Hi, our substation customers want to stop sending people on daily rounds, so we need a small wheeled inspection robot. It patrols switchrooms and yards alone and stops at taught points to read gauges and measure the temperature of joints and insulators. It should also notice smoke and let the control room listen and talk. We'd build about 100 a year. The buyer runs the robots and pays its own electricians to mend them. Battery, motor electronics, computer and router must come out with hand tools, with the cameras left in place. It's a middle-priced machine.

The aisles are 800 mm wide and it must turn round in one. It drives at 1 m/s, climbs 15 degree ramps and needs 45 mm of clearance over hoses and cover handles. The cameras have to sit at least 800 mm up to see over the cabinet plinths. Nothing may ever stand higher than 1.15 m, because of cable trays. Two people lift it into a van, so 50 kg at most. It should look all round without ever unwinding, and straight up and straight down. It must hold its aim with the motors off. A charge lasts five hours. It works in rain and dust to IP55, from -20 to 50 °C.

It charges itself at the docks we already have: three sprung contacts one above another, 19 mm apart, the middle one 350 mm above the floor, standing 50 mm proud of the post. It may park 30 mm off to either side. People work in the same aisles. It has to stop when it touches a leg or a kerb, when someone hits a stop button and when power fails, within 0.3 m from full speed on the level. It must also stay put on the ramp.

# The design

**What the patrol asks of the wheels**

I size everything at the 50 kg limit. A 15 degree ramp pulls with 50 × 9.81 × sin 15° = 127 N. On four wheels of 70 mm radius that is 2.2 N m each.

Turning in an 800 mm aisle is harder. Car-type steering with a 362 mm wheelbase and 35 degrees of lock turns about a point 517 mm to the side, so it can't turn there. Four swivelling wheels could, but they add four drives and need room to swing. I fix all four wheels and run the left and right sides at different speeds. The tyres then scrub. With friction of 0.7 each carries 86 N, of which 181/√(181² + 133²), or 69 N, lies along the wheel: 4.8 N m. If an uneven floor leaves two wheels carrying everything, that doubles to 9.7 N m.

**A motor inside each wheel**

Geared motors in the chassis would lie end to end in the 160 mm wide housings between the wheels, where the motor drivers and their leads belong. I put the drive in the hub instead. An outer-rotor motor of 1.5 N m drives a flat 4:1 planetary gearbox, which after losses gives 5.5 N m rated and 14 N m peak at the wheel. At 1 m/s the motor turns at 546 rpm, within its 550.

A spring-applied brake of 1.3 N m acts on the rotor, so it holds 5.2 N m at the wheel. The four brakes together hold 20.8 N m against the ramp's 8.9.

The fixed axle is stainless steel, 18 mm with a 10 mm bore for the leads. With 245 N on one wheel and 172 N of side scrub, the bending moment at the bracket is 245 × 0.033 + 172 × 0.07 = 20 N m, or about 46 MPa where the keeper's flat thins the axle. There is no suspension.

**Weight low, eyes high**

The 4.8 kg battery lies between the axles in a welded tub of 2 mm steel. A lifting column would see over more, but it adds a drive and a moving seal for height that nobody asked for. A fixed aluminium mast puts the tilt axis at 926 mm.

The mast stands on a 6 mm plate carried by three storeys of hexagon pillars, so the thin body shell doesn't carry it. I estimate the centre of mass at 320 mm. Over the 133 mm half track it tips sideways at about 23 degrees.

**Holding aim without power**

A direct drive would need a brake on each axis. I use a single-start worm on a 50-tooth bronze wheel. Its lead angle is atan(1/13) = 4.4 degrees, so greased steel on bronze should hold itself. A 2.5:1 belt ahead of it makes 125:1. A 0.14 N m stepper would give 17.5 N m without losses; after the worm's friction and the stepper's loss of torque at speed I rate the axis at 2.5 N m. About 2.4 kg of camera pods, 20 mm out of balance, ask 0.5 N m.

Pan and tilt share the same motor, belt, worm, wheel and carrier, which keeps the buyer's spares few. As the wheel wears, a cone-point screw worked from outside pushes the worm back into mesh.

The pods sit on both ends of one 20 mm tilt shaft. Their sun hoods swing on a 93.5 mm radius and clear the plate below by at least 11 mm.

**Leads through turning joints**

Wheel leads leave through the axles. The head's cable rises in the mast and passes a slip ring and a hollow post, so pan is endless. Camera leads enter the tilt shaft at its middle and come out at its ends, with a slack bow for the half turn.

**Seeing, and touching what wasn't seen**

A lidar hangs from the front of the mast. The mast hides roughly 110 degrees astern, so two ultrasonic sensors and a drop sensor watch there, and reversing is held to 0.1 m/s. A drop sensor in the nose meets the floor about 0.60 m ahead of the front safety edge.

Rubber safety edges run across both ends, 50 to 117 mm above the floor. Edges that began at 94 mm would let toes and kerbs slip under; these end just above the 45 mm clearance.

The rear edge stands 279 mm from the robot's middle, where the dock's contacts still reach past it. At the front that would leave the nose pod 22 mm ahead, to meet a wall or a standing leg first. So a longer plate carries the front edge out to 315 mm, 14 mm ahead of the pod. The edge is 11 mm thick, so even pressed flat it keeps a wall off the pod.

With a stop button at the rear only, someone in front would have to reach past the robot. A second one sits in the front wall, in series with the first. A touched edge, either stop button or lost power takes the supply from the motors and lets the brakes close.

**A body for a hundred a year**

A moulded shell needs tools that this volume won't repay. I fold five panels from 2 mm aluminium 5052 and weld them. I expect such a shell to hold about 2 mm, so its joints to floor, trays and mast allow for that:
- The lugs behind its screws slide 3 mm either way and carry floating nuts.
- The roof clears the mast by 4 mm all round, and a loose ring is sealed down over the gap.

The other processes follow the same volume. Frame and trays are laser-cut, and bent where they need it. Hubs and bearing housings are turned or milled from 6061. Sensor pods and rain traps are printed in nylon, which needs no draft. The mast, the head's ring and the pod tubes have constant sections and are extruded; their dies must be spread over years. The tyres, 400 a year, earn a simple pressing mould.

Foam seals 3 mm thick are squeezed to 2 mm at the side hatches and the rear door, where standoffs set the gap. Two 80 mm fans move air through baffled traps that drain outward. With about 50 W inside and half the rated 64 m³/h, the air warms by roughly 5 K.

**Building and mending**

The welded frame takes the bumpers and wheels first, then power board, deck, drivers and battery. The pillars and trays follow, then shell, mast and the head, which is built aside. The electronics drawer and rear door go in last, the same way they come out.

For service, the left side cover, lower cover and hatch come off, and the battery slides out by its handle. The motor drivers then come out through the same opening and two windows in the tub. Computer, router, network switch and video server share a drawer held by two screws behind the rear door. Shell, mast and head stay in place.

**Check against the brief**

- Turning: met as drawn. The front safety edge's corners sweep a circle of 2 × √(315² + 175²) = 721 mm, which leaves 39 mm a side for drift. On two wheels the turn's 9.7 N m exceeds the rated 5.5, so motor heat is to be tested. Side edges may widen it; to be checked once they are placed.
- Speed: 1 m/s takes 546 of the motor's 550 rpm, which leaves no reserve: tyres worn by 0.6 mm miss it. The motor needs a faster winding, to be tested on a low battery.
- Ramp: met on paper, with 2.2 N m needed and 5.5 rated. The front edge clears its foot as drawn: it stands 134 mm ahead of the axle, and the ramp begins 9 mm ahead when the wheels touch it. There it has risen (134 − 9) × tan 15° = 33 mm, under an edge at 50 mm.
- Clearance: met as drawn, 50 mm under the safety edges; their height is to be measured on loaded tyres.
- Camera height: met, 922 mm level and 860 mm looking straight down.
- Top height: met, 1,020 mm with a hood's corner straight up.
- Mass: estimated at 41 kg. A heavy harness and fittings could bring it near 46, so the first one gets weighed. Handles for the two lifters aren't in the model yet; the frame needs them.
- View: endless pan and 90 degrees up are met. The head also tilts 90 degrees down, but there the cameras see the robot's own roof, so the floor under and close beside it is missed. For the buyer: is it enough to drive on and look back at that floor? Holding aim under vibration is to be tested.
- Patrolling alone: lidar and computer are drawn; finding the taught points is to be tested.
- Gauges and temperatures: a zoom camera in the left pod and a thermal camera in the right; to be tested.
- Smoke and talking: a gas sensor board behind the left vent, speaker and microphone behind the right; to be tested. The board's membrane stops smoke particles, so an optical smoke sensor must be added.
- Five hours: 25.6 V × 20 Ah / 90 W = 5.7 h when new; to be tested, above all in frost. Below 88% of its capacity it falls short, and lithium iron phosphate mustn't be charged below 0 °C, so it needs a larger, heated battery.
- IP55 and -20 to 50 °C: to be tested.
- Dock: met. The strips are 100 mm long, so parking 30 mm off leaves 20 mm. They lie 34 mm inside the rear safety edge, so the 50 mm contacts reach them.
- Stopping: the front brakes alone give 149 N, or 0.17 m, plus the brakes' delay; to be tested. Down a ramp it needs more than 0.3 m, so it must drive slower there.
- Stopping at a touch: met only where a safety edge meets the leg or kerb first. Even there the robot runs on 0.17 m and the edge yields 11 mm at most, so it must slow near people. Missed along the sides, and at toes and kerbs lower than 50 mm.
- Holding on the ramp: met on paper.
- Repair access: met on paper; the reach to the motor drivers' nuts is to be tried.
- Cost: not costed; to be priced before release.

The design still has weak spots. The long sides have no safety edge, so a leg brushed in a turn isn't felt. A toe or kerb lower than 50 mm slips under the end edges. The bars behind these hang 64 mm below their plates on four M4 screws each, so a kerb met at full speed may bend them. Natural rubber tyres age in ozone, and they are bonded on, so they are replaced with their rims. A compound that stands ozone must be chosen.

**Legs and toes it can't feel**

The long sides need edges of their own, outside the wheels and vent covers. These must come off with hand tools, or they bar the way out for battery, motor drivers and wheels. They add width, so the turning circle must be worked out again. The end edges need a feeler below them that folds over hoses, and their bars need braces; both are to be tried on shoes and kerbs.

These parts and the other changes named above aren't in the model that follows. They and the trials hold up its release.

design.py (build123d, millimetres) builds the pieces and their assembly, and ends with product, the parts list, where each made piece names the folder of its shop programs. Part 1 of 6:

FILE: design.py
"""Wheeled substation inspection robot: four hub motors, a folded body, a mast and a worm-driven pan-tilt head.

+x is forward, +y the robot's left. Frame, covers and shell are built about the point on the floor under the chassis centre.
"""
import math
from functools import cache

from build123d import *



# ---- Threads and holes
PITCH = {3: 0.5, 4: 0.7, 5: 0.8, 6: 1.0, 8: 1.25}
CLEAR = {3: 3.4, 4: 4.5, 5: 5.5, 6: 6.6}
SUNK_HEAD = 2.24  # ISO 10642 head, in diameters
TAPPING_PILOT = 2.3  # for 2.9 tapping screws in nylon
KEY_W, KEY_L, KEY_SUNK, KEY_RISE = 4, 10, 2.5, 1.8  # DIN 6885 A 4 x 4 x 10
CIRCLIP = {8: (7.6, 0.8), 20: (19, 1.2), 30: (28.6, 1.5)}  # DIN 471: groove diameter, thickness
CLINCH = {3: (4.2, 6.3, 1.5), 4: (5.4, 7.9, 2), 6: (8.7, 11, 4)}  # self-clinching nuts: hole, body, height
STANDOFF_D = {3: 4.2, 4: 7.1, 5: 7.1}  # the holes of self-clinching standoffs; a self-clinching stud's is its thread's size
LEAD_IN = 0.5
GRIP, SEAT, SLIP = 0.02, 0.008, 0.02  # interference in a pressed bore and on a journal, play of a slip fit; shaft seals and keys are oversize as sold
SEAL_T, FOAM_T = 2, 3  # the foam seals, squeezed and free
CORD, CORD_GROOVE = 1.5, (2, 1.15)  # O-ring cord, and the width and depth of its groove
CORD_SUNK = CORD_GROOVE[1] - CORD / 2
# Wiring: hole, bore, flange, its thickness, and the length of a bush
GROMMET, SKIN_GROMMET = (20, 15, 24, 2), (12, 8, 16, 2)
SMALL_BUSH, AXLE_BUSH, AXLE_SLEEVE, BRAKE_SLEEVE = (4.5, 3, 7.5, 0.75, 5), (10, 8, 14, 1, 7), (8, 7, 8, 0, 6), (8, 7, 8, 0, 3)
SHAFT_PORT_BUSH, SHAFT_END_BUSH = (10, 8, 15, 1, 7.5), (12, 10, 18, 1, 7)

# ---- Wheel; z runs outward along the axle from the middle of the tread
WHEEL_D, TYRE_W, TYRE_SHOULDER = 140, 40, 5
WHEELBASE, TRACK = 362, 266
RIM_D, RIM_BORE, RIM_W = 116, 100, 34
HUB_COVER_D, HUB_COVER_T, HUB_SPIGOT = 118, 3, 2
HUB_SCREW_R, OUTER_SCREWS, INNER_SCREWS = 54, 3, 6
DOME = [(49, 20), (46, 25), (25, 36), (23.5, 38), (13, 38), (11.5, 40), (9.5, 40), (9.5, 39), (0, 39)]  # radius, z
DOME_ROOM = [(45, 20), (43.5, 22.5), (34, 27.5)]  # the room for the gearbox
INNER_BEARING, INNER_BEARING_Z = (20, 32, 7), -26  # 6804
OUTER_BEARING, OUTER_BEARING_Z, WHEEL_END_PLAY = (10, 26, 8), 27.5, 0.2  # 6000
ROTOR_BEARING, ROTOR_BEARING_Z = (15, 21, 4), (2, 6)  # two 6702
WHEEL_SEAL, WHEEL_SEAL_Z = (20, 30, 5), -32
INNER_BOSS_D = 37
AXLE_D, AXLE_BORE, AXLE_COLLAR_D, AXLE_SEAT_D, AXLE_NECK_D, AXLE_HEX = 18, 10, 23, 17, 13.8, 12
HEX_PLAY = 0.15  # between the axle's hexagon and the gearbox; retaining compound fills it
AXLE_END, AXLE_CORD_Z, AXLE_PORT_Z, AXLE_FLAT, AXLE_FLAT_L, CHEEK_PORT_D = -52.5, -50, -14, 7, 12, 16
AXLE_TAIL_D, SEAL_MOUTH_D, SEAL_LEAD_IN = 16, 17.6, 30  # the O-ring sits on a slimmer tail, clears the keeper's step and is first squeezed by an unbroken cone
KEEPER, KEEPER_Z, KEEPER_SCREW_X, KEEPER_DRAW = (38, 11.8, 6), -40, 13.5, 0.3  # it clamps the axle's flat, and stays so far off the bracket
STATOR_D, STATOR_BORE, STATOR_Z, STATOR_STACK, COIL_END = 87, 62, -7, 12, 3
ROTOR_D, ROTOR_BORE, ROTOR_Z, AIR_GAP = 98, 93, (-9, 11), 0.5
CARRIER_WEB, CARRIER_LIP_D, CARRIER_HUB_TOP = (-9, -5.5), 65, 1.5
BRAKE_D, BRAKE_BORE, BRAKE_H, BRAKE_SCREW_R, BRAKE_LEAD_R, BRAKE_DISC = 56, 28, 14, 21, 20, (50, 4.5, 2)  # the disc's diameter, z and thickness
BELL_DISC, BELL_HUB_D, BELL_FLATS, BELL_HEX, BELL_TOP, BELL_HOLES = (9.3, 12), 26, 24, 17, 13.5, (31, 8, 12)
SUN_D, RING_D, GEARBOX_Z, GEARBOX_LUG = 19, 76, (12.5, 21, 27), (8, 49.5)  # pitch circles; its flange, its planets' ends and its top; width and radius of a lug
WHEEL_RATIO = RING_D / SUN_D
TRACK_RING, READ_HEAD, READ_GAP, READ_SEAT, READ_ANGLE = (47, 2), (8, 12, 2.2), 0.6, 0.5, 135  # the wheel's encoder, read across its ring's face
BRACKET_W, BRACKET_DROP, BRACKET_RISE, BRACKET_T, BRACKET_FACE = 44, 14, 66, 12, -33
BRACKET_SCREWS = [(x, y) for x in (-13, 13) for y in (32, 56)]

# ---- Chassis
FRAME_T, CHEEK_T = 2, 3
FRAME_X, FRAME_Y, FRAME_TOP, FRAME_ARCH, FRAME_FLANGE = 243, 140, 236, 168, 30
TUB_X, TUB_Z = 92, 72
HOUSING_Y, BELLY, HOUSING_CREASE = 80, 56, 128
HOUSING_FLOOR = (130, 205)
TUB_PORT_Z, TUB_PORT_Y = 215, 25
TUB_WINDOW, TUB_WINDOW_Z = (120, 100, 15), 140  # with the battery out, the drivers are undone and drawn out through these
BUMPER_X, BUMPER_Y, BUMPER_Z, BUMPER_TOP = 268, 175, 50, 117
BUMPER_AHEAD = 36  # the front bumper stands so much further out than the rear one, ahead of the nose pod
BUMPER_BAR_T, BUMPER_EDGE_T, BUMPER_WING, BUMPER_STRIP = 8, 11, 122, 11
BUMPER_SCREW_Y = (-150, -55, 55, 150)
LAMP_PORT_Y, LAMP_PORT_Z, EDGE_LEAD_Z = 66, 204, 104
EARTH_SCREW = (234, 140)
DECK_T = 2
DECK_TOP = FRAME_TOP + SEAL_T + DECK_T
DECK_SEAL_W, DECK_SEAL_Y = 10, 131
FASCIA = [(251, DECK_TOP), (263, 193), (249, 167)]
STRIP_LAMP_Y, STRIP_LAMP = -11, (80, 6)
REFLECTOR_Y, REFLECTOR = (-92, -70), (12, 18, 1)
RAIL_Y, RAIL_W, RAIL_H, RAIL_X, RAIL_RAMP = 120, 26, 13, 244, 45
RAIL_SCREW_X, BASE_SCREW_X = (-205, -105, 105, 205), (-125, -40, 45)  # the base screws are reached through the vents, so the body lifts off whole
LOCATING_PIN, RAIL_PIN_X, RAIL_PIN_SUNK = (6, 12), 165, 8  # dowels keep the aim of body and mast
COVER_T, COVER_WALL, COVER_EDGE = 20, 4, 8
COVER_OUTLINE = [(104, 133), (141, 163), (248, 163), (265, 194), (251, 246)]
COVER_SCREWS = [(s * x, z) for s in (-1, 1) for x, z in ((141, 212), (116, 169))]
COVER_SINK_D, COVER_SINK = 13, 8
COVER_ROOMS = [[(100, 141), (100, 180), (128, 215), (128, 238)], [(154, 171), (236, 171), (236, 238), (154, 238)]]  # hollows in its back
CORNER_LAMP, FRONT_LAMP_Z, REAR_LAMP_Z = (10, 24, 9), 212, 228
DOOR_SECTION = [(159, 132), (158, 118), (147.5, 88), (147.5, 71)]
DOOR_X, DOOR_SCREW_X, DOOR_SCREW_Z = 97, 85, 79
DOOR_RETURN = (3, 20)  # thickness and depth of the ends that wrap into the wheel arches
DOOR_TONGUE = (120, 7)  # it reaches up behind the side cover
DOOR_SCOOP, DOOR_SCOOP_Y = [(45, 121), (84, 88)], 148
HATCH, HATCH_OPENING, HATCH_Z = (182, 160, 3), (150, 134), 152
BATTERY, BATTERY_PAD, BATTERY_PAD_X = (140, 222, 110), (20, 200, 12), 50
BATTERY_GRIP, BATTERY_BAR = (90, 30, 60), (10, 16)  # the handle's recess and its bar
HATCH_PAD, BULKHEAD_Y, BULKHEAD_X = (126, 96, 18), -93, 67
CRADLE_PLAY, CRADLE_LEGS = 1, [(-85, -60), (80, 110)]
DRIVER, DRIVER_Z, DRIVER_HOLES, DRIVER_FLANGE = (110, 56, 30), 162, (96, 40), 3  # in line with the tub's windows
SOCKET_X, SOCKET_Y, SOCKET_D = -185, 24, 20  # thread M20 x 1
SOCKET_BACK, SOCKET_FRONT, PLUG_RING, PLUG_TOP = 8.5, 13, 5.5, 46  # from the back of its panel
COLLAR, COLLAR_WALL = (56, 104, 14), 6  # the well round the two plugs, with its corners' radius
COLLAR_RIM, COLLAR_DRAIN = (2, 24), (6, 2)  # thickness and height of its rim, which stands above the body's floor; its two drains
BOARD_T, STANDOFF_H = 1.6, 8
POWER_BOARD, HEAD_BOARD, SENSOR_BOARD = (130, 104), (60, 72), (50, 54)
BOARD_INSET, POWER_BOARD_Z = 4, 138
BATTERY_PLUG_X, GAUGE_PLUG_X = -36, -16
POWER_PLUGS = {"driver": 35, "body": 20, "controls": -1, "edge": -19, "bus": -31.75}  # y along the power board's front edge; turned round for the rear one
HEAD_PLUGS = {"slip ring": (-13, -22), "pan motor": (24, -14), "tilt motor": (24, 5), "pan encoder": (4, -31), "tilt encoder": (-24, 3),
              "zoom": (14, 24), "thermal": (7, 24), "lamp 1": (0, 24), "lamp 2": (-7, 24), "wiper": (-14, 25)}
BODY_PLUG_PEGS, MAIN_FUSE_PEG = [(-58, y - POWER_PLUGS["body"]) for y in (-4.2, 4.2)], (-16, 34)
SENSOR_PLUG_Y = -20

# ---- Body
SHELL_T, PLATE_T = 2, 3
BASE_Z = DECK_TOP + RAIL_H
BASE_TOP = BASE_Z + PLATE_T
SHELL_Z = BASE_TOP + SEAL_T
BODY_Y, NOSE_X, REAR_X, STEP_X = 168, 245, -232, 139
NOSE_CUT, UPPER_CUT = 27, 31  # the 45 degree corners in plan
LEDGE_Z, SHOULDER_Z, ROOF_Z = 446, 545, 614
STEP_Z, REAR_TOP = (494, 525), 536
LOW_SCREW_Z, HIGH_SCREW_Z = 278, 514
LOW_SIDE_X, LOW_END_Y, HIGH_SIDE_X, STEP_SCREW_Y = (-149, 153), 105, (-142, 49), 95
LUG, LUG_L, LUG_H, LUG_STUD_AT, LUG_SLIDE = 36, 24, 36, 22, 3  # each lug slides so far either way, and is set to its own welded shell
GUIDE_TIP, GUIDE_ANGLE = 16, 30  # the lugs' tips are bent in to guide the shell down
SHELL_HOLE, FLOATING_NUT = 3.8, (7.4, 9.1, 3.3)  # drilled after welding; the nuts' threads float 0.4 each way: hole, body, height
FLOOR_DRAIN_D, FLOOR_DRAINS = 4, [(x, y) for x in (-185, 195) for y in (-150, 150)]
PAN_X = -75
PILLAR_AF, PILLAR_L, PILLAR_THREAD, PILLAR_STUD, PILLAR_GRID = 17, 112, 13, 25, (110, 150)
MID_TRAY_Z = BASE_TOP + PILLAR_L
UPPER_TRAY_Z = MID_TRAY_Z + PLATE_T + PILLAR_L
TOP_PLATE_Z = UPPER_TRAY_Z + PLATE_T + PILLAR_L
TOP_PLATE, ROOF_SEAL_T = (144, 192, 6), 12
ROOF_PLAY, ROOF_RING_T, ROOF_RING_PLAY = 4, 1.5, 0.5  # the roof clears the mast all round; a ring finds its own place on the mast and is sealed down over the gap
TRAY_X, TRAY_Y, TRAY_RIM = (-150, 156), 93, 18
TRAY_SLOT, TRAY_WINGS, WING_TOP = (100, 58.5), (67, 132), 472  # the slot's end and half width; the two wings that face the door
UPPER_TRAY_PLAY, TRAY_LUG_TOP, STEP_LUG_TOP = 5, 528, 521
DRAWER_END, DRAWER_Y, DRAWER_WINDOW = 138, 64, (-29, 26, 84)  # the cables' window: x, length, width
DRAWER_EAR, DRAWER_SCREW_Y, DRAWER_SCREW_Z = (46, 84, 20), 75, 393  # each ear's inner and outer y, and its height
CATCH, CATCH_LIP, CATCH_SCREW = (14, 100, 10), 6, (7.5, 40)
VENT, VENT_X, VENT_Z, VENT_SCREWS = (201, 127, 10), -41, 364, (182, 109)
VENT_FACE, VENT_WALL, VENT_PLATE_T, VENT_SLOT_W, VENT_SINK = 2.5, 4, 2, 5, 3.5
VENT_SLOTS = [((-83, 42), (-58, 54)), ((-78, 28), (-30, 51)), ((-68, 16), (-4, 47))]
FILTER_T, VENT_LAND, DRAIN_D, DRAIN_X = 3, 5, 3, 60
FAN, FAN_T, FAN_HOLES, FAN_X = 80, 25, 71.5, -71  # 80 mm fan
TRAP, TRAP_WALL, TRAP_BAFFLE, TRAP_MOUTH, TRAP_DRAIN = (86, 100, 22), 2, (9, 1.6, 28), (68, 32, 8), 4  # the rain trap; its baffle's place, thickness and top
GRILLE_X, MEMBRANE_T = 4, 0.3
CHAMBER, CHAMBER_WALL, CHAMBER_SCREW = (58, 62, 30), 2, 37
NOSE_POD_Z, NOSE_POD_W, POD_SKIN = 350, 138, 2.5
NOSE_POD = [(0, 46), (9, 48), (60, 10), (28, -51), (0, -41)]
NOSE_WINDOW, NOSE_WINDOW_DOWN = (36, 20), 37
NOSE_SCREWS, NOSE_PORT_Z = [(y, z) for y in (-61, 61) for z in (-30, 34)], -7
DROP_SENSOR, DROP_SENSOR_EAR = (36, 16, 18), 24
REAR_DOOR, REAR_DOOR_Z, REAR_DOOR_LAND = (256, 236, 8), 412, 16  # the service door carries all that the rear wall has
TAIL_POD, TAIL_POD_W = [(0, 34), (34, 14), (34, -2), (0, -22)], 88  # the rear drop sensor's, in the door's middle
TAIL_WINDOW_DOWN, TAIL_SCREWS, TAIL_PORT_Z = 15, [(y, z) for y in (-36, 36) for z in (-10, 18)], 14
SONAR_Y, SONAR_L = 90, 32  # two ultrasonic sensors watch the way astern
SWITCH_Z, SWITCH_Y, INLET_Y, PANEL_HOLE = 495, 55, -95, 22.3
FRONT_STOP = (-105, 385)  # y and z of the second stop button, in the front wall
INLET_D, INLET_TAIL, INLET_FRONT = 16, 15, 4  # M12 socket, mounted by its M16 x 1.5 thread
CHARGE_Z, CHARGE_BLOCK, CHARGE_SCREWS, CHARGE_CORD = 350, (136, 72, 10), (120, 56), (108, 62, 9)
STRIP, STRIP_PITCH, STRIP_SCREW = (100, 12, 3), 19, 38
STRIP_SLEEVE, STRIP_WASHER = (3.2, 6, 6), (3.2, 9, 0.8)  # each screw clamps metal on metal through the block
PUCK, PUCK_Z, PUCK_STUD = (60, 20), 575, (16, 14)  # the outside antenna, on the rear slope
# bought boxes: length, width, height and the number of sockets in the rear end
COMPUTER, ROUTER, NET_SWITCH, VIDEO_SERVER = (140, 100, 62, 6), (84, 100, 30, 5), (70, 90, 28, 5), (80, 90, 32, 3)
CONVERTER, IMU, FUSE_BLOCK = (74, 74, 32, 2), (40, 40, 20, 1), (60, 34, 30, 2)
JUNCTION, DOOR_TERMINALS, TERMINAL_H = (40, 100, 28, 0), (70, 22, 22, 1), 4
BOX_X = {CONVERTER: -20, IMU: 70, JUNCTION: -120, COMPUTER: 60, ROUTER: -95, NET_SWITCH: 35, VIDEO_SERVER: -85}
FUSES_AT, DOOR_SOCKET_AT, DOOR_TERMINALS_AT = (-100, 441), (104, 455), (-12, 457)  # y and z
EAR, EAR_T, PORT, PORT_PITCH, PORT_DROP = 12, 2, (6, 14, 11), 17, 12

# ---- Mast
MAST, MAST_R, MAST_WALL, MAST_L = (116, 166), 10, 3, 202
MAST_Z = TOP_PLATE_Z + TOP_PLATE[2]
MAST_FOOT_T, MAST_PORT_D, MAST_WELD = 8, 32, 2.5  # the foot is welded in a chamfer and dressed flush
MAST_SCREWS = [(x, y) for x in (-26, 26) for y in (-38, 0, 38)]
MAST_PINS = [(-42, 0), (42, 0)]
CAP_H, CAP_BEVEL = 10, 9
CAP_OPENING, CAP_CORD = (74, 98), (88, 108, 12)
PANE, PANE_Z = (86, 128, 1.5), 74
PANE_OPENING, TAPE_T = (72, 107), 0.5
SHELF_Z, SHELF_L, SHELF_Y, SHELF_T = 186, 89, 36, 9
BACK_PLATE_T, BACK_PLATE_Y, BACK_PLATE_Z, BACK_PLATE_R = 7, 50, (-42, 12), 5
SHELF_SCREWS = [(y, z) for y in (-41, 41) for z in (5, -31)]
SCANNER, SCANNER_X, SCANNER_H, SCANNER_DOME, SCANNER_HOLES = 65, 56, 34, 50, (48, 36)
SCANNER_PORT_Z, SCANNER_PORT_D, SCANNER_PLUG, SCANNER_PLUG_GAP = -16, 26, (15.6, 36), 5

# ---- Head; the housing is built about the point where pan and tilt axes cross
ADAPTER, ADAPTER_H, ADAPTER_STEP, ADAPTER_SCREWS = (96, 136), 10, 5, (72, 123)
ADAPTER_Z = MAST_Z + MAST_L + CAP_H
FOOT_Z = ADAPTER_Z + ADAPTER_H
FOOT_FLANGE, FOOT_BLOCK, FOOT_SCREWS = (94, 110, 10), (86, 88, 32), 70
TILT_Z = 926
PAN_BEARING, PAN_BEARING_Z, SPACER_H = (30, 47, 9), (5, 18), 4  # 6906
PAN_SEAL = (35, 42, 4)
NECK_D, NECK_H, NECK_PILOT_D, NECK_SCREW_R, SPINDLE_BORE = 54, 3, 28, 22, 22.5
SHAFT_D, SHAFT_BORE = 20, 12  # post and tilt shaft
POST_FLANGE_D, POST_FLANGE_T, POST_SCREW_R, POST_D = 68, 5, 28.5, 21.5
SLIP_RING_SCREW_R = 17.5
HEAD_OUTLINE = [(50, 47), (-100, 47), (-100, -33), (-81, -61), (36, -61), (50, -50)]
HEAD_BOTTOM, HEAD_WALL, HEAD_FLOOR_T, HEAD_R = -61, 4, 6, 7
HEAD_FLOOR = HEAD_BOTTOM + HEAD_FLOOR_T
HEAD_Y, SIDE_PLATE_T, SIDE_BOSS_H, SIDE_EDGE = 57, 8, 7, 3
HEAD_IN = HEAD_Y - SIDE_PLATE_T
SIDE_SCREWS = [(43, 40), (-5, 40), (-93, 40), (-93, -28), (36, -52)]
SIDE_DOWELS, DOWEL_D, DOWEL_L, SIDE_CORD = [(-93, 6), (22, 40)], 3, 10, 2.2
LID, LID_X, LID_LAND = (130, 88, 2), -27, 10  # the head is wired through this, and both motors are pushed along their slots
KEY_WAY_D, KEY_HOLE_D = 6, 4.2  # a hexagon key reaches the pan motor's screws by three plugged holes in the left plate, the tilt motor's from under the lid
TILT_BEARING, TILT_SEAL = (20, 37, 9), (20, 30, 5)  # 6904
TILT_COLLAR_D, TILT_SHAFT_Y, SHAFT_CORD_Y = 24, 73.5, 60.5
TILT_RANGE, STOP_R, STOP_OVER, STOP_DEPTH, STOP_PIN = 90, 21, 3, 3, (4, 8)
ENCODER_D, ENCODER_H, ENCODER_EAR = 44, 7, 31
MODULE, GEAR_TEETH, WORM_D, PRESSURE_ANGLE, BACKLASH = 1, 50, 13, 20, 0.04
WORM_LEAD = math.pi * MODULE
GEAR_D = MODULE * GEAR_TEETH
GEAR_W, GEAR_OUTSIDE_D, GEAR_HUB_D, GEAR_HUB_H = 8, 53, 25, 4
WORM_CENTRES, WORM_RISE, WORM_L, WORM_NECK_D = 31.5, 15, 22, 10
MESH_SLIDE = 1  # each carrier slides in slots
JACK_X, JACK_SEAT_D, JACK_HOLE, JACK_OFFSET = 31.5, 6, 2.5, 1  # a cone-point screw beside this seat's middle drives it into mesh from outside, 0.7 a turn, and again as the wheel wears
WORM_BEARING, WORM_FLANGE = (8, 16, 5), (18, 1.1)  # F688
CHEEK_IN, CHEEK_OUT, CHEEK_R, CARRIER_BASE_T, CARRIER_FOOT = 17, 22, 10.5, 4.5, 43.5
CARRIER_SCREWS = [(x, z) for x in (24, 39) for z in (-10, 10)]
BELT_PITCH, BELT_W, BIG_TEETH, SMALL_TEETH, BELT_TEETH = 2, 6, 40, 16, 63  # GT2
PULLEY_Z, PULLEY_RIM_W, BIG_HUB, SMALL_HUB = 32, 9, (18, 7), (13, 6)  # where the hubs end; the width over the flanges; each hub's diameter and length
MOTOR_AT, MOTOR_SLIDE = (32.3, 11), 1.2  # from the worm, and the slots' travel that tightens the belt
MOTOR, MOTOR_L, MOTOR_HOLES, MOTOR_PILOT, MOTOR_SHAFT = 42.3, 20, 31, 22, (5, 22)  # NEMA 17
HEAD_BOARD_AT, HEAD_STANDOFF = (-57, 1), 5

# ---- Pods; each is built about the tilt axis, in its own middle
POD_Y, POD, POD_R, POD_L, POD_CAP_T = 104, (81, 88), 9, 112, 10
POD_ROOM, POD_TIES, POD_SPIGOT, TIE_L, TIE_DEPTH = (72, 82), (66, 73), 2, 124, 6.6
TIE_NUT, TIE_NUT_HEAD, TIE_NUT_THREAD = (6, 10), (12, 1.5), 7.5  # sleeve nut M4 x 10, driven by its hexagon socket
POD_HUB_D, POD_PILOT_D, POD_SCREW_R, POD_HUB_END, POD_SET_Y = 50, 28, 19, 74.5, 70.5
POD_HUB_START = HEAD_Y + 1
POD_GASKET_T, POD_GAP, DIMPLE = 1, 0.8, 2  # the gaskets free and squeezed; the seats of the set screws
LENS_Z, THERMAL_WINDOW, ZOOM_WINDOW, PANE_T = -4, 39, 42, 2
LAMP_WINDOW, LAMP_D, LAMP_AT = 24, 18, (18.5, 29.5)
HOOD_T, HOOD_RIB, HOOD_X, HOOD_Y, HOOD_LIP, HOOD_R = 1.5, 6, (-70, 78), (-38, 46), 23, 10
HOOD_SCREWS = (80, 36)
SLED_T, SLED_W, SLED_TOP, SLED_END, SLED_HOLES = 2, 36, -25, 22, [(x, y) for x in (-30, 10) for y in (-11, 11)]
SLED_BACK_Z = -10
WIPER_AT, WIPER_RANGE, WIPER_SHAFT, WIPER_BITE = (22, -33), 70, 4, 0.3
WIPER_HUB, BLADE_Y, BLADE_W, BLADE_H, BLADE_SEAT_H = (9, 11), (14, 63), 4, 4, 7.6
WIPER_TAIL, WIPER_PIN, WIPER_PIN_R, WIPER_PIN_SUNK = (3, 9), (2.5, 8), 7.5, 4.5  # the hub's tail runs between two pins, where the wiper finds its ends
WIRE_D, WIRE_SPAN, WIRE_R, WIRE_KNEE, WIRE_SLOPE, WIRE_PRELOAD = 0.7, 5.8, 1.4, 5.5, 3, 4  # the arm is bent 4 degrees further than it sits, and presses with 0.8 N

BELOW = (Align.CENTER, Align.CENTER, Align.MAX)
ABOVE = (Align.CENTER, Align.CENTER, Align.MIN)
X, Y, Z = Vector(1, 0, 0), Vector(0, 1, 0), Vector(0, 0, 1)
ENDS = [Location(), Rot(0, 0, 180)]  # front and rear, or one side and the other


# ---------------------------------------------------------------- features
def on(point, normal, x=None):
    """A place on a face; its z points out of the face."""
    return Plane(point, x_dir=x, z_dir=normal).location


def ring(radius, count, z, start=0, way=1):
    """Places evenly round the z axis; their z points up, or down for way = -1."""
    return [Rot(0, 0, start + 360 * k / count) * on((radius, 0, z), Z * way, X) for k in range(count)]


def grid(a, b):
    return [(x * a / 2, y * b / 2) for x in (-1, 1) for y in (-1, 1)]


def each(units, places):
    return [unit * place for unit in units for place in places]


def shape(points, plane=Plane.XY, r=0):
    """A sketch through the points, its corners rounded by r."""
    with BuildSketch(plane) as sketch:
        with BuildLine():
            Polyline(*points, close=True)
        make_face()
        if r:
            fillet(sketch.vertices(), r)
    return sketch.sketch


def half_section(points):
    """A sketch of (radius, z) points, to revolve about z."""
    return shape(points, Plane.XZ)


def both_ways(points):
    """An outline from its half at positive x."""
    return [*points, *[(-x, y) for x, y in reversed(points)]]


def slab(length, width, r, plane=Plane.XY):
    with BuildSketch(plane) as sketch:
        RectangleRounded(length, width, r)
    return sketch.sketch


def hexagon(across, z=0):
    with BuildSketch(Plane.XY.offset(z)) as sketch:
        RegularPolygon(across / 2, 6, major_radius=False)
    return sketch.sketch


def bore(d, depth):
    Cylinder(d / 2, depth, align=BELOW, mode=Mode.SUBTRACT)


def bevel(d, size=LEAD_IN):
    """A 45 degree mouth on a hole."""
    Cone(d / 2, d / 2 + size, size, align=BELOW, mode=Mode.SUBTRACT)


def tapped(m, depth):
    """A blind thread, with the tap drill's run-out under it."""
    bore(m, depth)
    bore(m - PITCH[m], depth + 2.5 * PITCH[m])


def sunk(m, depth):
    """A clearance hole for a countersunk screw."""
    bore(CLEAR[m], depth)
    bevel(CLEAR[m], (SUNK_HEAD * m - CLEAR[m]) / 2)


def key_seat():
    """The pocket for a parallel key; it lies along the place's x."""
    with BuildPart(mode=Mode.PRIVATE) as pocket:
        with BuildSketch():
            SlotOverall(KEY_L, KEY_W)
        extrude(amount=-KEY_SUNK)
    return pocket.part


def keyway(d, z0, z1):
    """The slot for that key in a hub, toward +x."""
    with Locations(((d / 2 + KEY_RISE) / 2, 0, (z0 + z1) / 2)):
        Box(d / 2 + KEY_RISE, KEY_W, z1 - z0, mode=Mode.SUBTRACT)


def folded(facets, out, t, r=None):
    """Sheet of thickness t that lies on these flat polygons and is bent, with inside radius r, where two share an edge. out: the side of the first that the metal lies on."""
    r = r or t
    facets = [[Vector(p) for p in facet] for facet in facets]
    sides = [list(zip(f, f[1:] + f[:1])) for f in facets]
    winding = [sum((p.cross(q) for p, q in s), Vector()).normalized() for s in sides]
    faces = [Face(Wire.make_polygon(f)) for f in facets]
    normals, bends = {0: winding[0] * math.copysign(1, winding[0].dot(Vector(out)))}, []
    for b in range(1, len(facets)):
        a, p, q, same = next((a, p, q, (p - u).length < 0.01) for a in range(b) for p, q in sides[a] for u, v in sides[b]
                             if min((p - u).length + (q - v).length, (p - v).length + (q - u).length) < 0.01)
        along = (q - p).normalized()
        into_a, into_b = winding[a].cross(along), winding[b].cross(along if same else -along)
        axis, angle = into_b.cross(into_a).normalized(), into_b.get_angle(-into_a)
        normals[b] = normals[a].rotate(Axis((0, 0, 0), axis), angle)
        inside = into_b.dot(normals[a]) < 0
        setback = (r if inside else r + t) * math.tan(math.radians(angle / 2))
        for k, into in ((a, into_a), (b, into_b)):  # the bend zone, with a relief at each end
            corners = [p - along * t, q + along * t, q + along * t + into * setback, p - along * t + into * setback]
            faces[k] = max((faces[k] - Face(Wire.make_polygon(corners))).faces(), key=lambda f: f.area)
        bends.append((a, b, p, q, into_a, into_b, setback, axis, angle, -r if inside else r + t))
    solids = [Solid.extrude(face, normals[k] * t) for k, face in enumerate(faces)]
    for a, b, p, q, into_a, into_b, setback, axis, angle, rise in bends:
        along, low, high = (q - p).normalized(), 0, (q - p).length
        for k, into in ((a, into_a), (b, into_b)):
            reach = [(Vector(v) - p).dot(along) for v in faces[k].vertices() if abs((Vector(v) - p).dot(into) - setback) < 1e-4]
            low, high = max(low, min(reach)), min(high, max(reach))
        start, end = p + into_a * setback + along * low, p + into_a * setback + along * high
        cut = Face(Wire.make_polygon([start, end, end + normals[a] * t, start + normals[a] * t]))
        solids.append(Solid.revolve(cut, angle, Axis(start + normals[a] * rise, axis)))
    return solids[0].fuse(*solids[1:], tol=1e-5).clean()


def strip(section, y):
    """Facets for a folded strip: the (x, z) section, from -y to y."""
    return [[(a[0], -y, a[1]), (b[0], -y, b[1]), (b[0], y, b[1]), (a[0], y, a[1])] for a, b in zip(section, section[1:])]


# ---------------------------------------------------------------- standard parts
def socket(d, top, depth):
    with BuildSketch(Plane.XY.offset(top)) as sketch:
        RegularPolygon(d / 2, 6, major_radius=False)
    extrude(sketch.sketch, amount=-depth, mode=Mode.SUBTRACT)


def shank(d, length):
    return [(0, -length), (0.39 * d, -length), (d / 2, 0.11 * d - length)]


@cache
def cap_screw(d, length):  # ISO 4762
    head, key = {3: (5.5, 2.5), 4: (7, 3), 5: (8.5, 4), 6: (10, 5)}[d]
    with BuildPart() as screw:
        revolve(half_section([*shank(d, length), (d / 2, 0), (head / 2, 0), (head / 2, 0.9 * d), (0.45 * head, d), (0, d)]), Axis.Z)
        socket(key, d, 0.55 * d)
    return screw.part


@cache
def button_screw(d, length):  # ISO 7380
    with BuildPart() as screw:
        revolve(half_section([*shank(d, length), (d / 2, 0), (0.95 * d, 0), (0.95 * d, 0.08 * d), (0.86 * d, 0.22 * d), (0.4 * d, 0.55 * d), (0, 0.55 * d)]), Axis.Z)
        socket(0.62 * d, 0.55 * d, 0.33 * d)
    return screw.part


@cache
def hex_bolt(d, length):  # ISO 4017
    across, height = {6: (10, 4)}[d]
    with BuildPart() as bolt:
        revolve(half_section([*shank(d, length), (d / 2, 0), (0, 0)]), Axis.Z)
        with BuildSketch():
            RegularPolygon(across / 2, 6, major_radius=False)
        extrude(amount=height)
    return bolt.part


@cache
def sunk_screw(d, length):  # ISO 10642
    head = SUNK_HEAD * d / 2
    with BuildPart() as screw:
        revolve(half_section([*shank(d, length), (d / 2, d / 2 - head), (head, 0), (0, 0)]), Axis.Z)
        socket(0.64 * d, 0, 0.44 * d)
    return screw.part


@cache
def set_screw(d, length):  # ISO 4026
    with BuildPart() as screw:
        revolve(half_section([*shank(d, length), (d / 2, 0), (0, 0)]), Axis.Z)
        socket(d / 2, 0, 0.45 * d)
    return screw.part


@cache
def cone_screw(d, length):  # ISO 4027
    with BuildPart() as screw:
        revolve(half_section([(0, 0.2 - length), (0.2, 0.2 - length), (d / 2, d / 2 - length), (d / 2, 0), (0, 0)]), Axis.Z)
        socket(d / 2, 0, 0.45 * d)
    return screw.part


def threaded_rod(d, length):
    with BuildPart() as rod:
        revolve(half_section([*shank(d, length), (d / 2, 0), (0, 0)]), Axis.Z)
    return rod.part


@cache
def stud(d, length):
    """Self-clinching; its head lies flush in the sheet's far face, on z = 0."""
    with BuildPart() as part:
        Cylinder(d / 2, length, align=ABOVE)
        chamfer(part.edges().group_by(Axis.Z)[-1], 0.12 * d)
    return part.part


@cache
def tapping_screw():  # 2.9 x 9.5
    with BuildPart() as screw:
        revolve(half_section([(0, -9.5), (0.3, -9.5), (1.45, -7.2), (1.45, 0), (2.75, 0), (2.75, 1.4), (1.8, 2.4), (0, 2.4)]), Axis.Z)
    return screw.part


@cache
def nut(d, across, height):
    with BuildPart() as part:
        with BuildSketch():
            RegularPolygon(across / 2, 6, major_radius=False)
            Circle(d / 2, mode=Mode.SUBTRACT)
        extrude(amount=height)
    return part.part


@cache
def sleeve(inner, outer, height, z=0):
    with BuildPart() as part:
        with BuildSketch(Plane.XY.offset(z)):
            Circle(outer / 2)
            Circle(inner / 2, mode=Mode.SUBTRACT)
        extrude(amount=height)
    return part.part


@cache
def lock_nut(d):  # ISO 10511
    across, flats, height = {3: (5.5, 2.4, 4), 4: (7, 3.2, 5), 5: (8, 4.7, 6.2)}[d]
    with BuildPart() as part:
        add([nut(d, across, flats), sleeve(d, across - 0.8, height - flats, flats)])
    return part.part


def floating_nut():
    hole, body, height = FLOATING_NUT
    with BuildPart() as part:
        add([sleeve(3, hole, 0.9, -0.9), sleeve(3, body, height)])
    return part.part


def shaft_ring(d):
    """An O-ring in its groove in a shaft, before it is squeezed."""
    with BuildPart() as part:
        Torus(d / 2 - CORD_SUNK, CORD / 2)
    return part.part


@cache
def clinch_nut(m):
    hole, body, height = CLINCH[m]
    with BuildPart() as part:
        add([sleeve(m, hole, 0.9, -0.9), sleeve(m, body, height)])
    return part.part


def standoff(m, length):
    return sleeve(m, STANDOFF_D[m], length)


@cache
def dowel(d, length):  # ISO 2338
    with BuildPart() as pin:
        Cylinder(d / 2, length, align=ABOVE)
        chamfer(pin.edges().filter_by(GeomType.CIRCLE), d / 10)
    return pin.part


def inner_ring(d, outer, width):
    return sleeve(d, d + 0.32 * (outer - d), width)


@cache
def outer_ring(d, outer, width, flange=None):
    """With its balls, cage and seals."""
    with BuildPart() as part:
        add(sleeve(d + 0.32 * (outer - d) + 0.1, outer, width))
        if flange:
            add(sleeve(outer - 1, flange[0], flange[1], width - flange[1]))
    return part.part


@cache
def lip_seal(d, outer, width):
    r, h = d / 2, (outer - d) / 2
    section = [(0.3, 0), (0.93, 0), (1, 0.1), (1, 1), (0.75, 1), (0.75, 0.3), (0.4, 0.3), (0.4, 0.95), (0.2, 0.95), (0, 0.72)]
    with BuildPart() as seal:
        revolve(half_section([(r + a * h, b * width) for a, b in section]), Axis.Z)
    return seal.part


@cache
def circlip(d):  # DIN 471
    groove, t = CIRCLIP[d]
    with BuildPart() as clip:
        with BuildSketch():
            with Locations((-0.03 * d, 0)):
                Circle(groove / 2 + 0.07 * d + 0.6)
            with Locations(*[(groove / 2 + 1.2, y) for y in (-2.2, 2.2)]):
                Circle(1.6)
                Circle(0.6, mode=Mode.SUBTRACT)
            Circle(groove / 2, mode=Mode.SUBTRACT)
            Rectangle(d, 1.2, align=(Align.MIN, Align.CENTER), mode=Mode.SUBTRACT)
        extrude(amount=t)
    return clip.part


@cache
def parallel_key():
    with BuildPart() as key:
        with BuildSketch(Plane.XY.offset(-KEY_SUNK)):
            SlotOverall(KEY_L, KEY_W)
        extrude(amount=KEY_W)
    return key.part


def grommet(hole, inner, flange, lip, pierced=None):
    """The panel lies under z = 0. pierced: the hole that the lead makes in a closed one's skin."""
    r, b, f, panel = hole / 2, inner / 2, flange / 2, SHELL_T
    with BuildPart() as part:
        with BuildSketch(Plane.XZ) as section:
            add(shape([(b, lip), (f, lip), (f, 0), (r, 0), (r, -panel), (f, -panel), (f, -panel - lip), (b, -panel - lip)]))
            fillet(section.vertices().group_by(Axis.X)[-1], 0.4 * lip)
        revolve(axis=Axis.Z)
        if pierced:
            add(sleeve(pierced, hole, 0.5, -panel / 2 - 0.25))
    return part.part


def bush(hole, inner, flange, lip, length):
    """Nylon, glued into a hole under z = 0, where leads would rub on metal."""
    with BuildPart() as part:
        add(sleeve(inner, hole - 0.05, length, lip - length))
        if lip:
            add(sleeve(inner, flange, lip))
    return part.part


def band(outline, width):
    """A strip of this width whose middle follows the outline."""
    with BuildSketch() as sketch:
        add(outline)
        offset(amount=width / 2, kind=Kind.INTERSECTION)
        with BuildSketch(mode=Mode.SUBTRACT):
            add(outline)
            offset(amount=-width / 2, kind=Kind.INTERSECTION)
    return sketch.sketch


def cord(outline):
    """An O-ring along this outline, before it is squeezed."""
    path = outline.wire()
    with BuildPart() as part:
        with BuildSketch(Plane(path @ 0, z_dir=path % 0)):
            Circle(CORD / 2)
        sweep(path=path)
    return part.part


def board_holes(size):
    return grid(size[0] - 2 * BOARD_INSET, size[1] - 2 * BOARD_INSET)


def bare_board(size, pegs=()):
    with BuildPart() as board:
        with BuildSketch():
            Rectangle(*size)
            with Locations(*board_holes(size)):
                Circle(1.6, mode=Mode.SUBTRACT)
            for at, d in pegs:
                with Locations(at):
                    Circle(d / 2, mode=Mode.SUBTRACT)
        extrude(amount=BOARD_T)
    return board.part


def make_power_board():
    return bare_board(POWER_BOARD, [*[(at, 3) for at in BODY_PLUG_PEGS], (MAIN_FUSE_PEG, 2.4)])


def make_head_board():
    return bare_board(HEAD_BOARD)


def make_sensor_board():
    return bare_board(SENSOR_BOARD)


# ---------------------------------------------------------------- wheel
RIM_END = RIM_W / 2
HUB_FACE = RIM_END + HUB_COVER_T
HUB_INSIDE = RIM_END - HUB_SPIGOT
BRACKET_BACK = HOUSING_Y - TRACK / 2
OUTER_COVER_SCREWS = ring(HUB_SCREW_R, OUTER_SCREWS, HUB_FACE, 30)
INNER_COVER_SCREWS = ring(HUB_SCREW_R, INNER_SCREWS, -HUB_FACE, 0, -1)
BRAKE_SCREWS = ring(BRAKE_SCREW_R, 3, CARRIER_WEB[0], 90, -1)
BRAKE_THREADS = ring(BRAKE_SCREW_R, 3, CARRIER_WEB[1], 90, -1)
AXLE_PORTS = [on((s * AXLE_COLLAR_D / 2, 0, AXLE_PORT_Z), X * s) for s in (1, -1)]
AXLE_BORE_END = CARRIER_WEB[0] - 1
BRAKE_LEAD_PORT = on((-BRAKE_LEAD_R, 0, CARRIER_WEB[0]), -Z)
AXLE_KEY = on((AXLE_SEAT_D / 2, 0, CARRIER_WEB[0] + 0.5 + KEY_L / 2), X, Z)
KEEPER_AT = on((0, -AXLE_FLAT, KEEPER_Z), -Y, X)
KEEPER_HOLES = [(s * KEEPER_SCREW_X, 0, KEEPER[2]) for s in (-1, 1)]
AXLE_SHOULDER = KEEPER_Z - AXLE_FLAT_L / 2
KEEPER_STEP = AXLE_SHOULDER - 0.5
TRACK_R, TRACK_TOP = (INNER_BOSS_D + TRACK_RING[0]) / 4, TRACK_RING[1] - RIM_END
READ_HEAD_AT = Rot(0, 0, READ_ANGLE) * Pos(TRACK_R, 0, CARRIER_WEB[0] + READ_SEAT)
BELL_SEAT_TOP = ROTOR_BEARING_Z[1] + ROTOR_BEARING[2]
BELL_FLATS_TOP = sum(BRAKE_DISC[1:]) + 1


def gearbox_lugs(play, z):
    """Three lugs on the gearbox's flange, or their notches in the rim."""
    width, radius = GEARBOX_LUG
    with BuildSketch(Plane.XY.offset(z)) as lugs:
        with PolarLocations(radius - width / 2, 3, 90):
            SlotCenterToCenter(width, width + play)
    return lugs.sketch


def make_tyre():
    r, w = WHEEL_D / 2, TYRE_W / 2
    lip = HUB_COVER_D / 2 + 0.2
    with BuildPart() as tyre:
        with BuildSketch(Plane.XZ) as section:
            with BuildLine():
                Polyline((RIM_D / 2, -RIM_END), (lip, -RIM_END), (lip, -w), (r, -w), (r, w), (lip, w), (lip, RIM_END), (RIM_D / 2, RIM_END), close=True)
            make_face()
            fillet(section.vertices().group_by(Axis.X)[-1], TYRE_SHOULDER)
        revolve(axis=Axis.Z)
    return tyre.part


def make_rim():
    r, b = RIM_D / 2 - 0.03, RIM_BORE / 2  # a bond line under the tyre
    with BuildPart() as rim:
        revolve(half_section([(b + LEAD_IN, -RIM_END), (r - LEAD_IN, -RIM_END), (r, LEAD_IN - RIM_END), (r, RIM_END - LEAD_IN), (r - LEAD_IN, RIM_END),
                              (b + LEAD_IN, RIM_END), (b, RIM_END - LEAD_IN), (b, LEAD_IN - RIM_END)]), Axis.Z)
        with Locations(*[at * Pos(0, 0, -HUB_COVER_T) for at in OUTER_COVER_SCREWS + INNER_COVER_SCREWS]):
            tapped(3, 8)
        extrude(gearbox_lugs(0.06, GEARBOX_Z[0]), RIM_END - GEARBOX_Z[0], mode=Mode.SUBTRACT)
    return rim.part


def make_outer_cover():
    spigot, seat, floor = RIM_BORE / 2 - 0.02, (OUTER_BEARING[1] - GRIP / 2) / 2, OUTER_BEARING_Z + OUTER_BEARING[2]
    with BuildPart() as cover:
        revolve(half_section([(0, floor + 1), (seat - 2, floor + 1), (seat - 2, floor), (seat, floor), (seat, OUTER_BEARING_Z + LEAD_IN), (seat + LEAD_IN, OUTER_BEARING_Z),
                              *DOME_ROOM[::-1], (DOME_ROOM[0][0], HUB_INSIDE), (spigot - LEAD_IN, HUB_INSIDE), (spigot, HUB_INSIDE + LEAD_IN), (spigot, RIM_END),
                              (HUB_COVER_D / 2, RIM_END), (HUB_COVER_D / 2, HUB_FACE - LEAD_IN), (HUB_COVER_D / 2 - LEAD_IN, HUB_FACE), *DOME]), Axis.Z)
        with Locations(*OUTER_COVER_SCREWS):
            sunk(3, HUB_COVER_T)
    return cover.part


def make_inner_cover():
    spigot, seat, seal, boss = RIM_BORE / 2 - 0.02, (INNER_BEARING[1] - GRIP) / 2, WHEEL_SEAL[1] / 2, INNER_BOSS_D / 2
    with BuildPart() as cover:
        revolve(half_section([(seal + LEAD_IN, WHEEL_SEAL_Z), (boss - 1, WHEEL_SEAL_Z), (boss, WHEEL_SEAL_Z + 1), (boss, -HUB_FACE), (HUB_COVER_D / 2 - LEAD_IN, -HUB_FACE),
                              (HUB_COVER_D / 2, LEAD_IN - HUB_FACE), (HUB_COVER_D / 2, -RIM_END), (spigot, -RIM_END), (spigot, -HUB_INSIDE - LEAD_IN), (spigot - LEAD_IN, -HUB_INSIDE),
                              (spigot - 3, -HUB_INSIDE), (spigot - 3, -RIM_END), (boss, -RIM_END), (boss, TRACK_TOP), (seat + LEAD_IN, TRACK_TOP), (seat, TRACK_TOP - LEAD_IN),
                              (seat, INNER_BEARING_Z), (seal, INNER_BEARING_Z), (seal, WHEEL_SEAL_Z + LEAD_IN)]), Axis.Z)
        with Locations(*INNER_COVER_SCREWS):
            sunk(3, HUB_COVER_T)
    return cover.part


def make_axle():
    """All its bearings slip on, so none is pressed through its balls; the covers close over them from both sides."""
    r, tail, inner, rotor, outer = [(d - SLIP) / 2 for d in (AXLE_D, AXLE_TAIL_D, INNER_BEARING[0], ROTOR_BEARING[0], OUTER_BEARING[0])]
    seat, collar, neck, groove = (AXLE_SEAT_D + GRIP) / 2, AXLE_COLLAR_D / 2, AXLE_NECK_D / 2, AXLE_TAIL_D / 2 - CORD_GROOVE[1]
    near, far = AXLE_CORD_Z - CORD_GROOVE[0] / 2, AXLE_CORD_Z + CORD_GROOVE[0] / 2
    stop, step, shoulder, end = INNER_BEARING_Z + INNER_BEARING[2], ROTOR_BEARING_Z[0], OUTER_BEARING_Z - WHEEL_END_PLAY, OUTER_BEARING_Z + OUTER_BEARING[2]
    with BuildPart() as axle:
        revolve(half_section([(AXLE_BORE / 2, AXLE_END), (tail - LEAD_IN, AXLE_END), (tail, AXLE_END + LEAD_IN), (tail, near), (groove, near), (groove, far), (tail, far),
                              (tail, AXLE_SHOULDER), (r - 0.3, AXLE_SHOULDER), (r, AXLE_SHOULDER + 0.3), (r, BRACKET_FACE),
                              (inner - 0.3, BRACKET_FACE), (inner, BRACKET_FACE + 1), (inner, stop), (collar, stop), (collar, CARRIER_WEB[0]), (seat, CARRIER_WEB[0]),
                              (seat, step - 0.3), (seat - 0.3, step), (rotor, step), (rotor, BELL_SEAT_TOP), (neck, BELL_SEAT_TOP + 1), (neck, shoulder - LEAD_IN),
                              (neck - LEAD_IN, shoulder), (outer, shoulder), (outer, end - 1), (outer - 1, end), (0, end), (0, AXLE_BORE_END + 1.8), (AXLE_BORE / 2, AXLE_BORE_END)]), Axis.Z)
        with BuildSketch(Plane.XY.offset(GEARBOX_Z[1])):  # the hexagon that holds the planets' carrier
            Circle(AXLE_NECK_D)
            add(hexagon(AXLE_HEX - HEX_PLAY), mode=Mode.SUBTRACT)
        extrude(amount=shoulder - GEARBOX_Z[1], mode=Mode.SUBTRACT)
        with Locations(AXLE_PORTS[0]):  # the motor's phases go in on one side, the thin leads on the other
            bore(AXLE_SLEEVE[0], AXLE_COLLAR_D)
        with Locations(AXLE_KEY):
            add(key_seat(), mode=Mode.SUBTRACT)
        with Locations(KEEPER_AT):
            Box(AXLE_D, AXLE_FLAT_L, AXLE_D, align=ABOVE, mode=Mode.SUBTRACT)
    return axle.part


def make_axle_keeper():
    with BuildPart() as keeper:
        extrude(slab(*KEEPER[:2], 2), KEEPER[2])
        with Locations(*KEEPER_HOLES):
            bore(CLEAR[5], KEEPER[2])
    return keeper.part


def read_head_outline(play=0):
    return slab(READ_HEAD[0] + play, READ_HEAD[1] + play, READ_HEAD[2])

def make_stator_carrier():
    seat, r, (low, high), top = AXLE_SEAT_D / 2, STATOR_BORE / 2 - 0.02, CARRIER_WEB, STATOR_Z + STATOR_STACK
    room, hub = BRAKE_D / 2 + 0.25, BRAKE_BORE / 2 - 0.05
    with BuildPart() as carrier:
        revolve(half_section([(seat + LEAD_IN, low), (CARRIER_LIP_D / 2, low), (CARRIER_LIP_D / 2, STATOR_Z), (r, STATOR_Z), (r, top - LEAD_IN), (r - LEAD_IN, top), (room, top), (room, high),
                              (hub, high), (hub, CARRIER_HUB_TOP - LEAD_IN), (hub - LEAD_IN, CARRIER_HUB_TOP), (seat, CARRIER_HUB_TOP), (seat, low + LEAD_IN)]), Axis.Z)
        keyway(AXLE_SEAT_D, low, CARRIER_HUB_TOP)
        with Locations(*BRAKE_SCREWS):
            sunk(3, high - low)
        with Locations(BRAKE_LEAD_PORT):
            bore(BRAKE_SLEEVE[0], high - low)
        extrude(READ_HEAD_AT * read_head_outline(0.1), READ_SEAT, dir=-Z, mode=Mode.SUBTRACT)  # it sets the read head over its ring
    return carrier.part


def bell_hub(play, z):
    """The section of the bell's hub that drives the brake disc."""
    with BuildSketch(Plane.XY.offset(z)) as section:
        Circle((BELL_HUB_D + play) / 2)
        Rectangle(BELL_FLATS + play, 2 * BELL_HUB_D, mode=Mode.INTERSECT)
    return section.sketch


def make_rotor_bell():
    """It carries the magnet ring, and drives the sun wheel and the brake disc; the long chamfer leads its flats into the released disc."""
    seat, hub, spigot, (low, high), end = (ROTOR_BEARING[1] - GRIP / 2) / 2, BELL_HUB_D / 2, ROTOR_BORE / 2 - 0.02, BELL_DISC, ROTOR_BEARING_Z[0]
    radius, count, d = BELL_HOLES
    with BuildPart() as bell:
        revolve(half_section([(seat + 0.3, end), (hub - 1.7, end), (hub, end + 1.7), (hub, low), (spigot - LEAD_IN, low), (spigot, low + LEAD_IN), (spigot, ROTOR_Z[1]),
                              (ROTOR_D / 2, ROTOR_Z[1]), (ROTOR_D / 2, high), (hub, high), (hub, BELL_TOP), (BELL_HEX / 2, BELL_TOP), (BELL_HEX / 2, BELL_SEAT_TOP),
                              (seat, BELL_SEAT_TOP), (seat, end + 0.3)]), Axis.Z)
        extrude(hexagon(BELL_HEX, BELL_SEAT_TOP), BELL_TOP - BELL_SEAT_TOP, mode=Mode.SUBTRACT)
        with Locations(*[(s * (BELL_FLATS + hub) / 2, 0, BELL_FLATS_TOP) for s in (-1, 1)]):
            Box(hub, BELL_HUB_D, BELL_FLATS_TOP - end, align=BELOW, mode=Mode.SUBTRACT)
        with Locations(*ring(radius, count, high)):
            bore(d, high - low)
    return bell.part


def make_wheel_bracket():
    with BuildPart() as bracket:
        with BuildSketch(Plane.XY.offset(BRACKET_BACK)):
            with Locations((0, (BRACKET_RISE - BRACKET_DROP) / 2)):
                RectangleRounded(BRACKET_W, BRACKET_RISE + BRACKET_DROP, 8)
        extrude(amount=BRACKET_T)
        extrude(slab(BRACKET_W, 2 * BRACKET_DROP, 8, Plane.XY.offset(BRACKET_BACK)), BRACKET_FACE - BRACKET_BACK)
        with Locations((0, 0, BRACKET_FACE)):
            bore(AXLE_TAIL_D, BRACKET_FACE - BRACKET_BACK)
            bore(AXLE_D, BRACKET_FACE - KEEPER_STEP)
            bevel(AXLE_D)
        with Locations((0, 0, KEEPER_STEP)):
            Cone(AXLE_TAIL_D / 2, SEAL_MOUTH_D / 2, (SEAL_MOUTH_D - AXLE_TAIL_D) / 2 / math.tan(math.radians(SEAL_LEAD_IN)), align=BELOW, mode=Mode.SUBTRACT)
        with Locations(*[(x, y, BRACKET_BACK + BRACKET_T) for x, y in BRACKET_SCREWS]):
            bore(CLEAR[6], BRACKET_T)
        with Locations((0, KEEPER_DRAW - AXLE_FLAT, KEEPER_STEP)):  # the keeper is screwed on here, from below
            Box(BRACKET_W, BRACKET_DROP, BRACKET_FACE - KEEPER_STEP, align=(Align.CENTER, Align.MAX, Align.MIN), mode=Mode.SUBTRACT)
        with Locations(*[KEEPER_AT * Pos(x, y, -KEEPER_DRAW) for x, y, _ in KEEPER_HOLES]):
            tapped(5, 11)
    return bracket.part


def make_hub_stator():
    with BuildPart() as stator:
        add(sleeve(STATOR_BORE, STATOR_D, STATOR_STACK, STATOR_Z))
        with BuildSketch(Plane.XY.offset(STATOR_Z - COIL_END)):
            with PolarLocations(STATOR_D / 2 - 4.5, 24):
                Rectangle(7, 8)
        extrude(amount=STATOR_STACK + 2 * COIL_END)
    return stator.part


def make_hub_rotor():
    with BuildPart() as rotor:
        add(sleeve(ROTOR_BORE, ROTOR_D, ROTOR_Z[1] - ROTOR_Z[0], ROTOR_Z[0]))
        with BuildSketch(Plane.XY.offset(STATOR_Z - 1)):  # magnets
            with PolarLocations(STATOR_D / 2 + AIR_GAP + 1.5, 28):
                Rectangle(3, 8)
        extrude(amount=STATOR_STACK + 2)
    return rotor.part


# The gearbox is bought as a unit; its wheels are drawn at their pitch circles, without teeth
def make_gearbox_sun():
    with BuildPart() as sun:
        extrude(hexagon(BELL_HEX - 0.06, BELL_SEAT_TOP + 0.4), BELL_TOP - BELL_SEAT_TOP - 0.3)
        with Locations((0, 0, BELL_TOP + 0.1)):  # it floats in the bell's hexagon
            Cylinder(BELL_HUB_D / 2 - 0.5, 0.5, align=ABOVE)
            Cylinder(SUN_D / 2, GEARBOX_Z[1] - BELL_TOP - 0.3, align=ABOVE)
        with Locations((0, 0, GEARBOX_Z[1])):
            bore(AXLE_NECK_D + 0.6, GEARBOX_Z[1])
    return sun.part


def make_gearbox_ring():
    low, high, _ = GEARBOX_Z
    with BuildPart() as gear:
        add([sleeve(BELL_HUB_D + 1.2, RIM_BORE - 0.06, HUB_INSIDE - low, low), sleeve(RING_D, RING_D + 10, high - HUB_INSIDE, HUB_INSIDE)])
        extrude(gearbox_lugs(0, low), HUB_INSIDE - low)
    return gear.part


def make_gearbox_carrier():
    _, low, top = GEARBOX_Z
    with BuildPart() as carrier:
        with Locations((0, 0, low)):
            Cylinder(RING_D / 2 - 8, top - low - 1, align=ABOVE)
            Cylinder(AXLE_HEX - 3, top - low, align=ABOVE)
            with PolarLocations((SUN_D + RING_D) / 4, 3):  # planets
                Cylinder((RING_D - SUN_D) / 4 - 0.1, low - HUB_INSIDE - 0.2, align=BELOW)
        extrude(hexagon(AXLE_HEX, low), top - low, mode=Mode.SUBTRACT)
    return carrier.part


def make_wheel_encoder_head():
    with BuildPart() as head:
        extrude(read_head_outline(), TRACK_TOP + READ_GAP - READ_HEAD_AT.position.Z)
    return head.part


def make_brake_body():
    z, r, b, (d, low, t) = CARRIER_WEB[1], BRAKE_D / 2, BRAKE_BORE / 2, BRAKE_DISC
    with BuildPart() as body:
        revolve(half_section([(b, z), (r, z), (r, z + BRAKE_H), (b, z + BRAKE_H), (b, low + t + 0.2), (d / 2 + 0.5, low + t + 0.2), (d / 2 + 0.5, low - 0.2), (b, low - 0.2)]), Axis.Z)
        with Locations(*BRAKE_THREADS):
            bore(3, 5.5)
    return body.part


def make_brake_disc():
    d, z, t = BRAKE_DISC
    with BuildPart() as disc:
        with Locations((0, 0, z)):
            Cylinder(d / 2, t, align=ABOVE)
        extrude(bell_hub(0.1, z), t, mode=Mode.SUBTRACT)
    return disc.part


# ---------------------------------------------------------------- chassis
FRAME_IN = FRAME_Y - FRAME_T
TUB_FLOOR = TUB_Z + FRAME_T
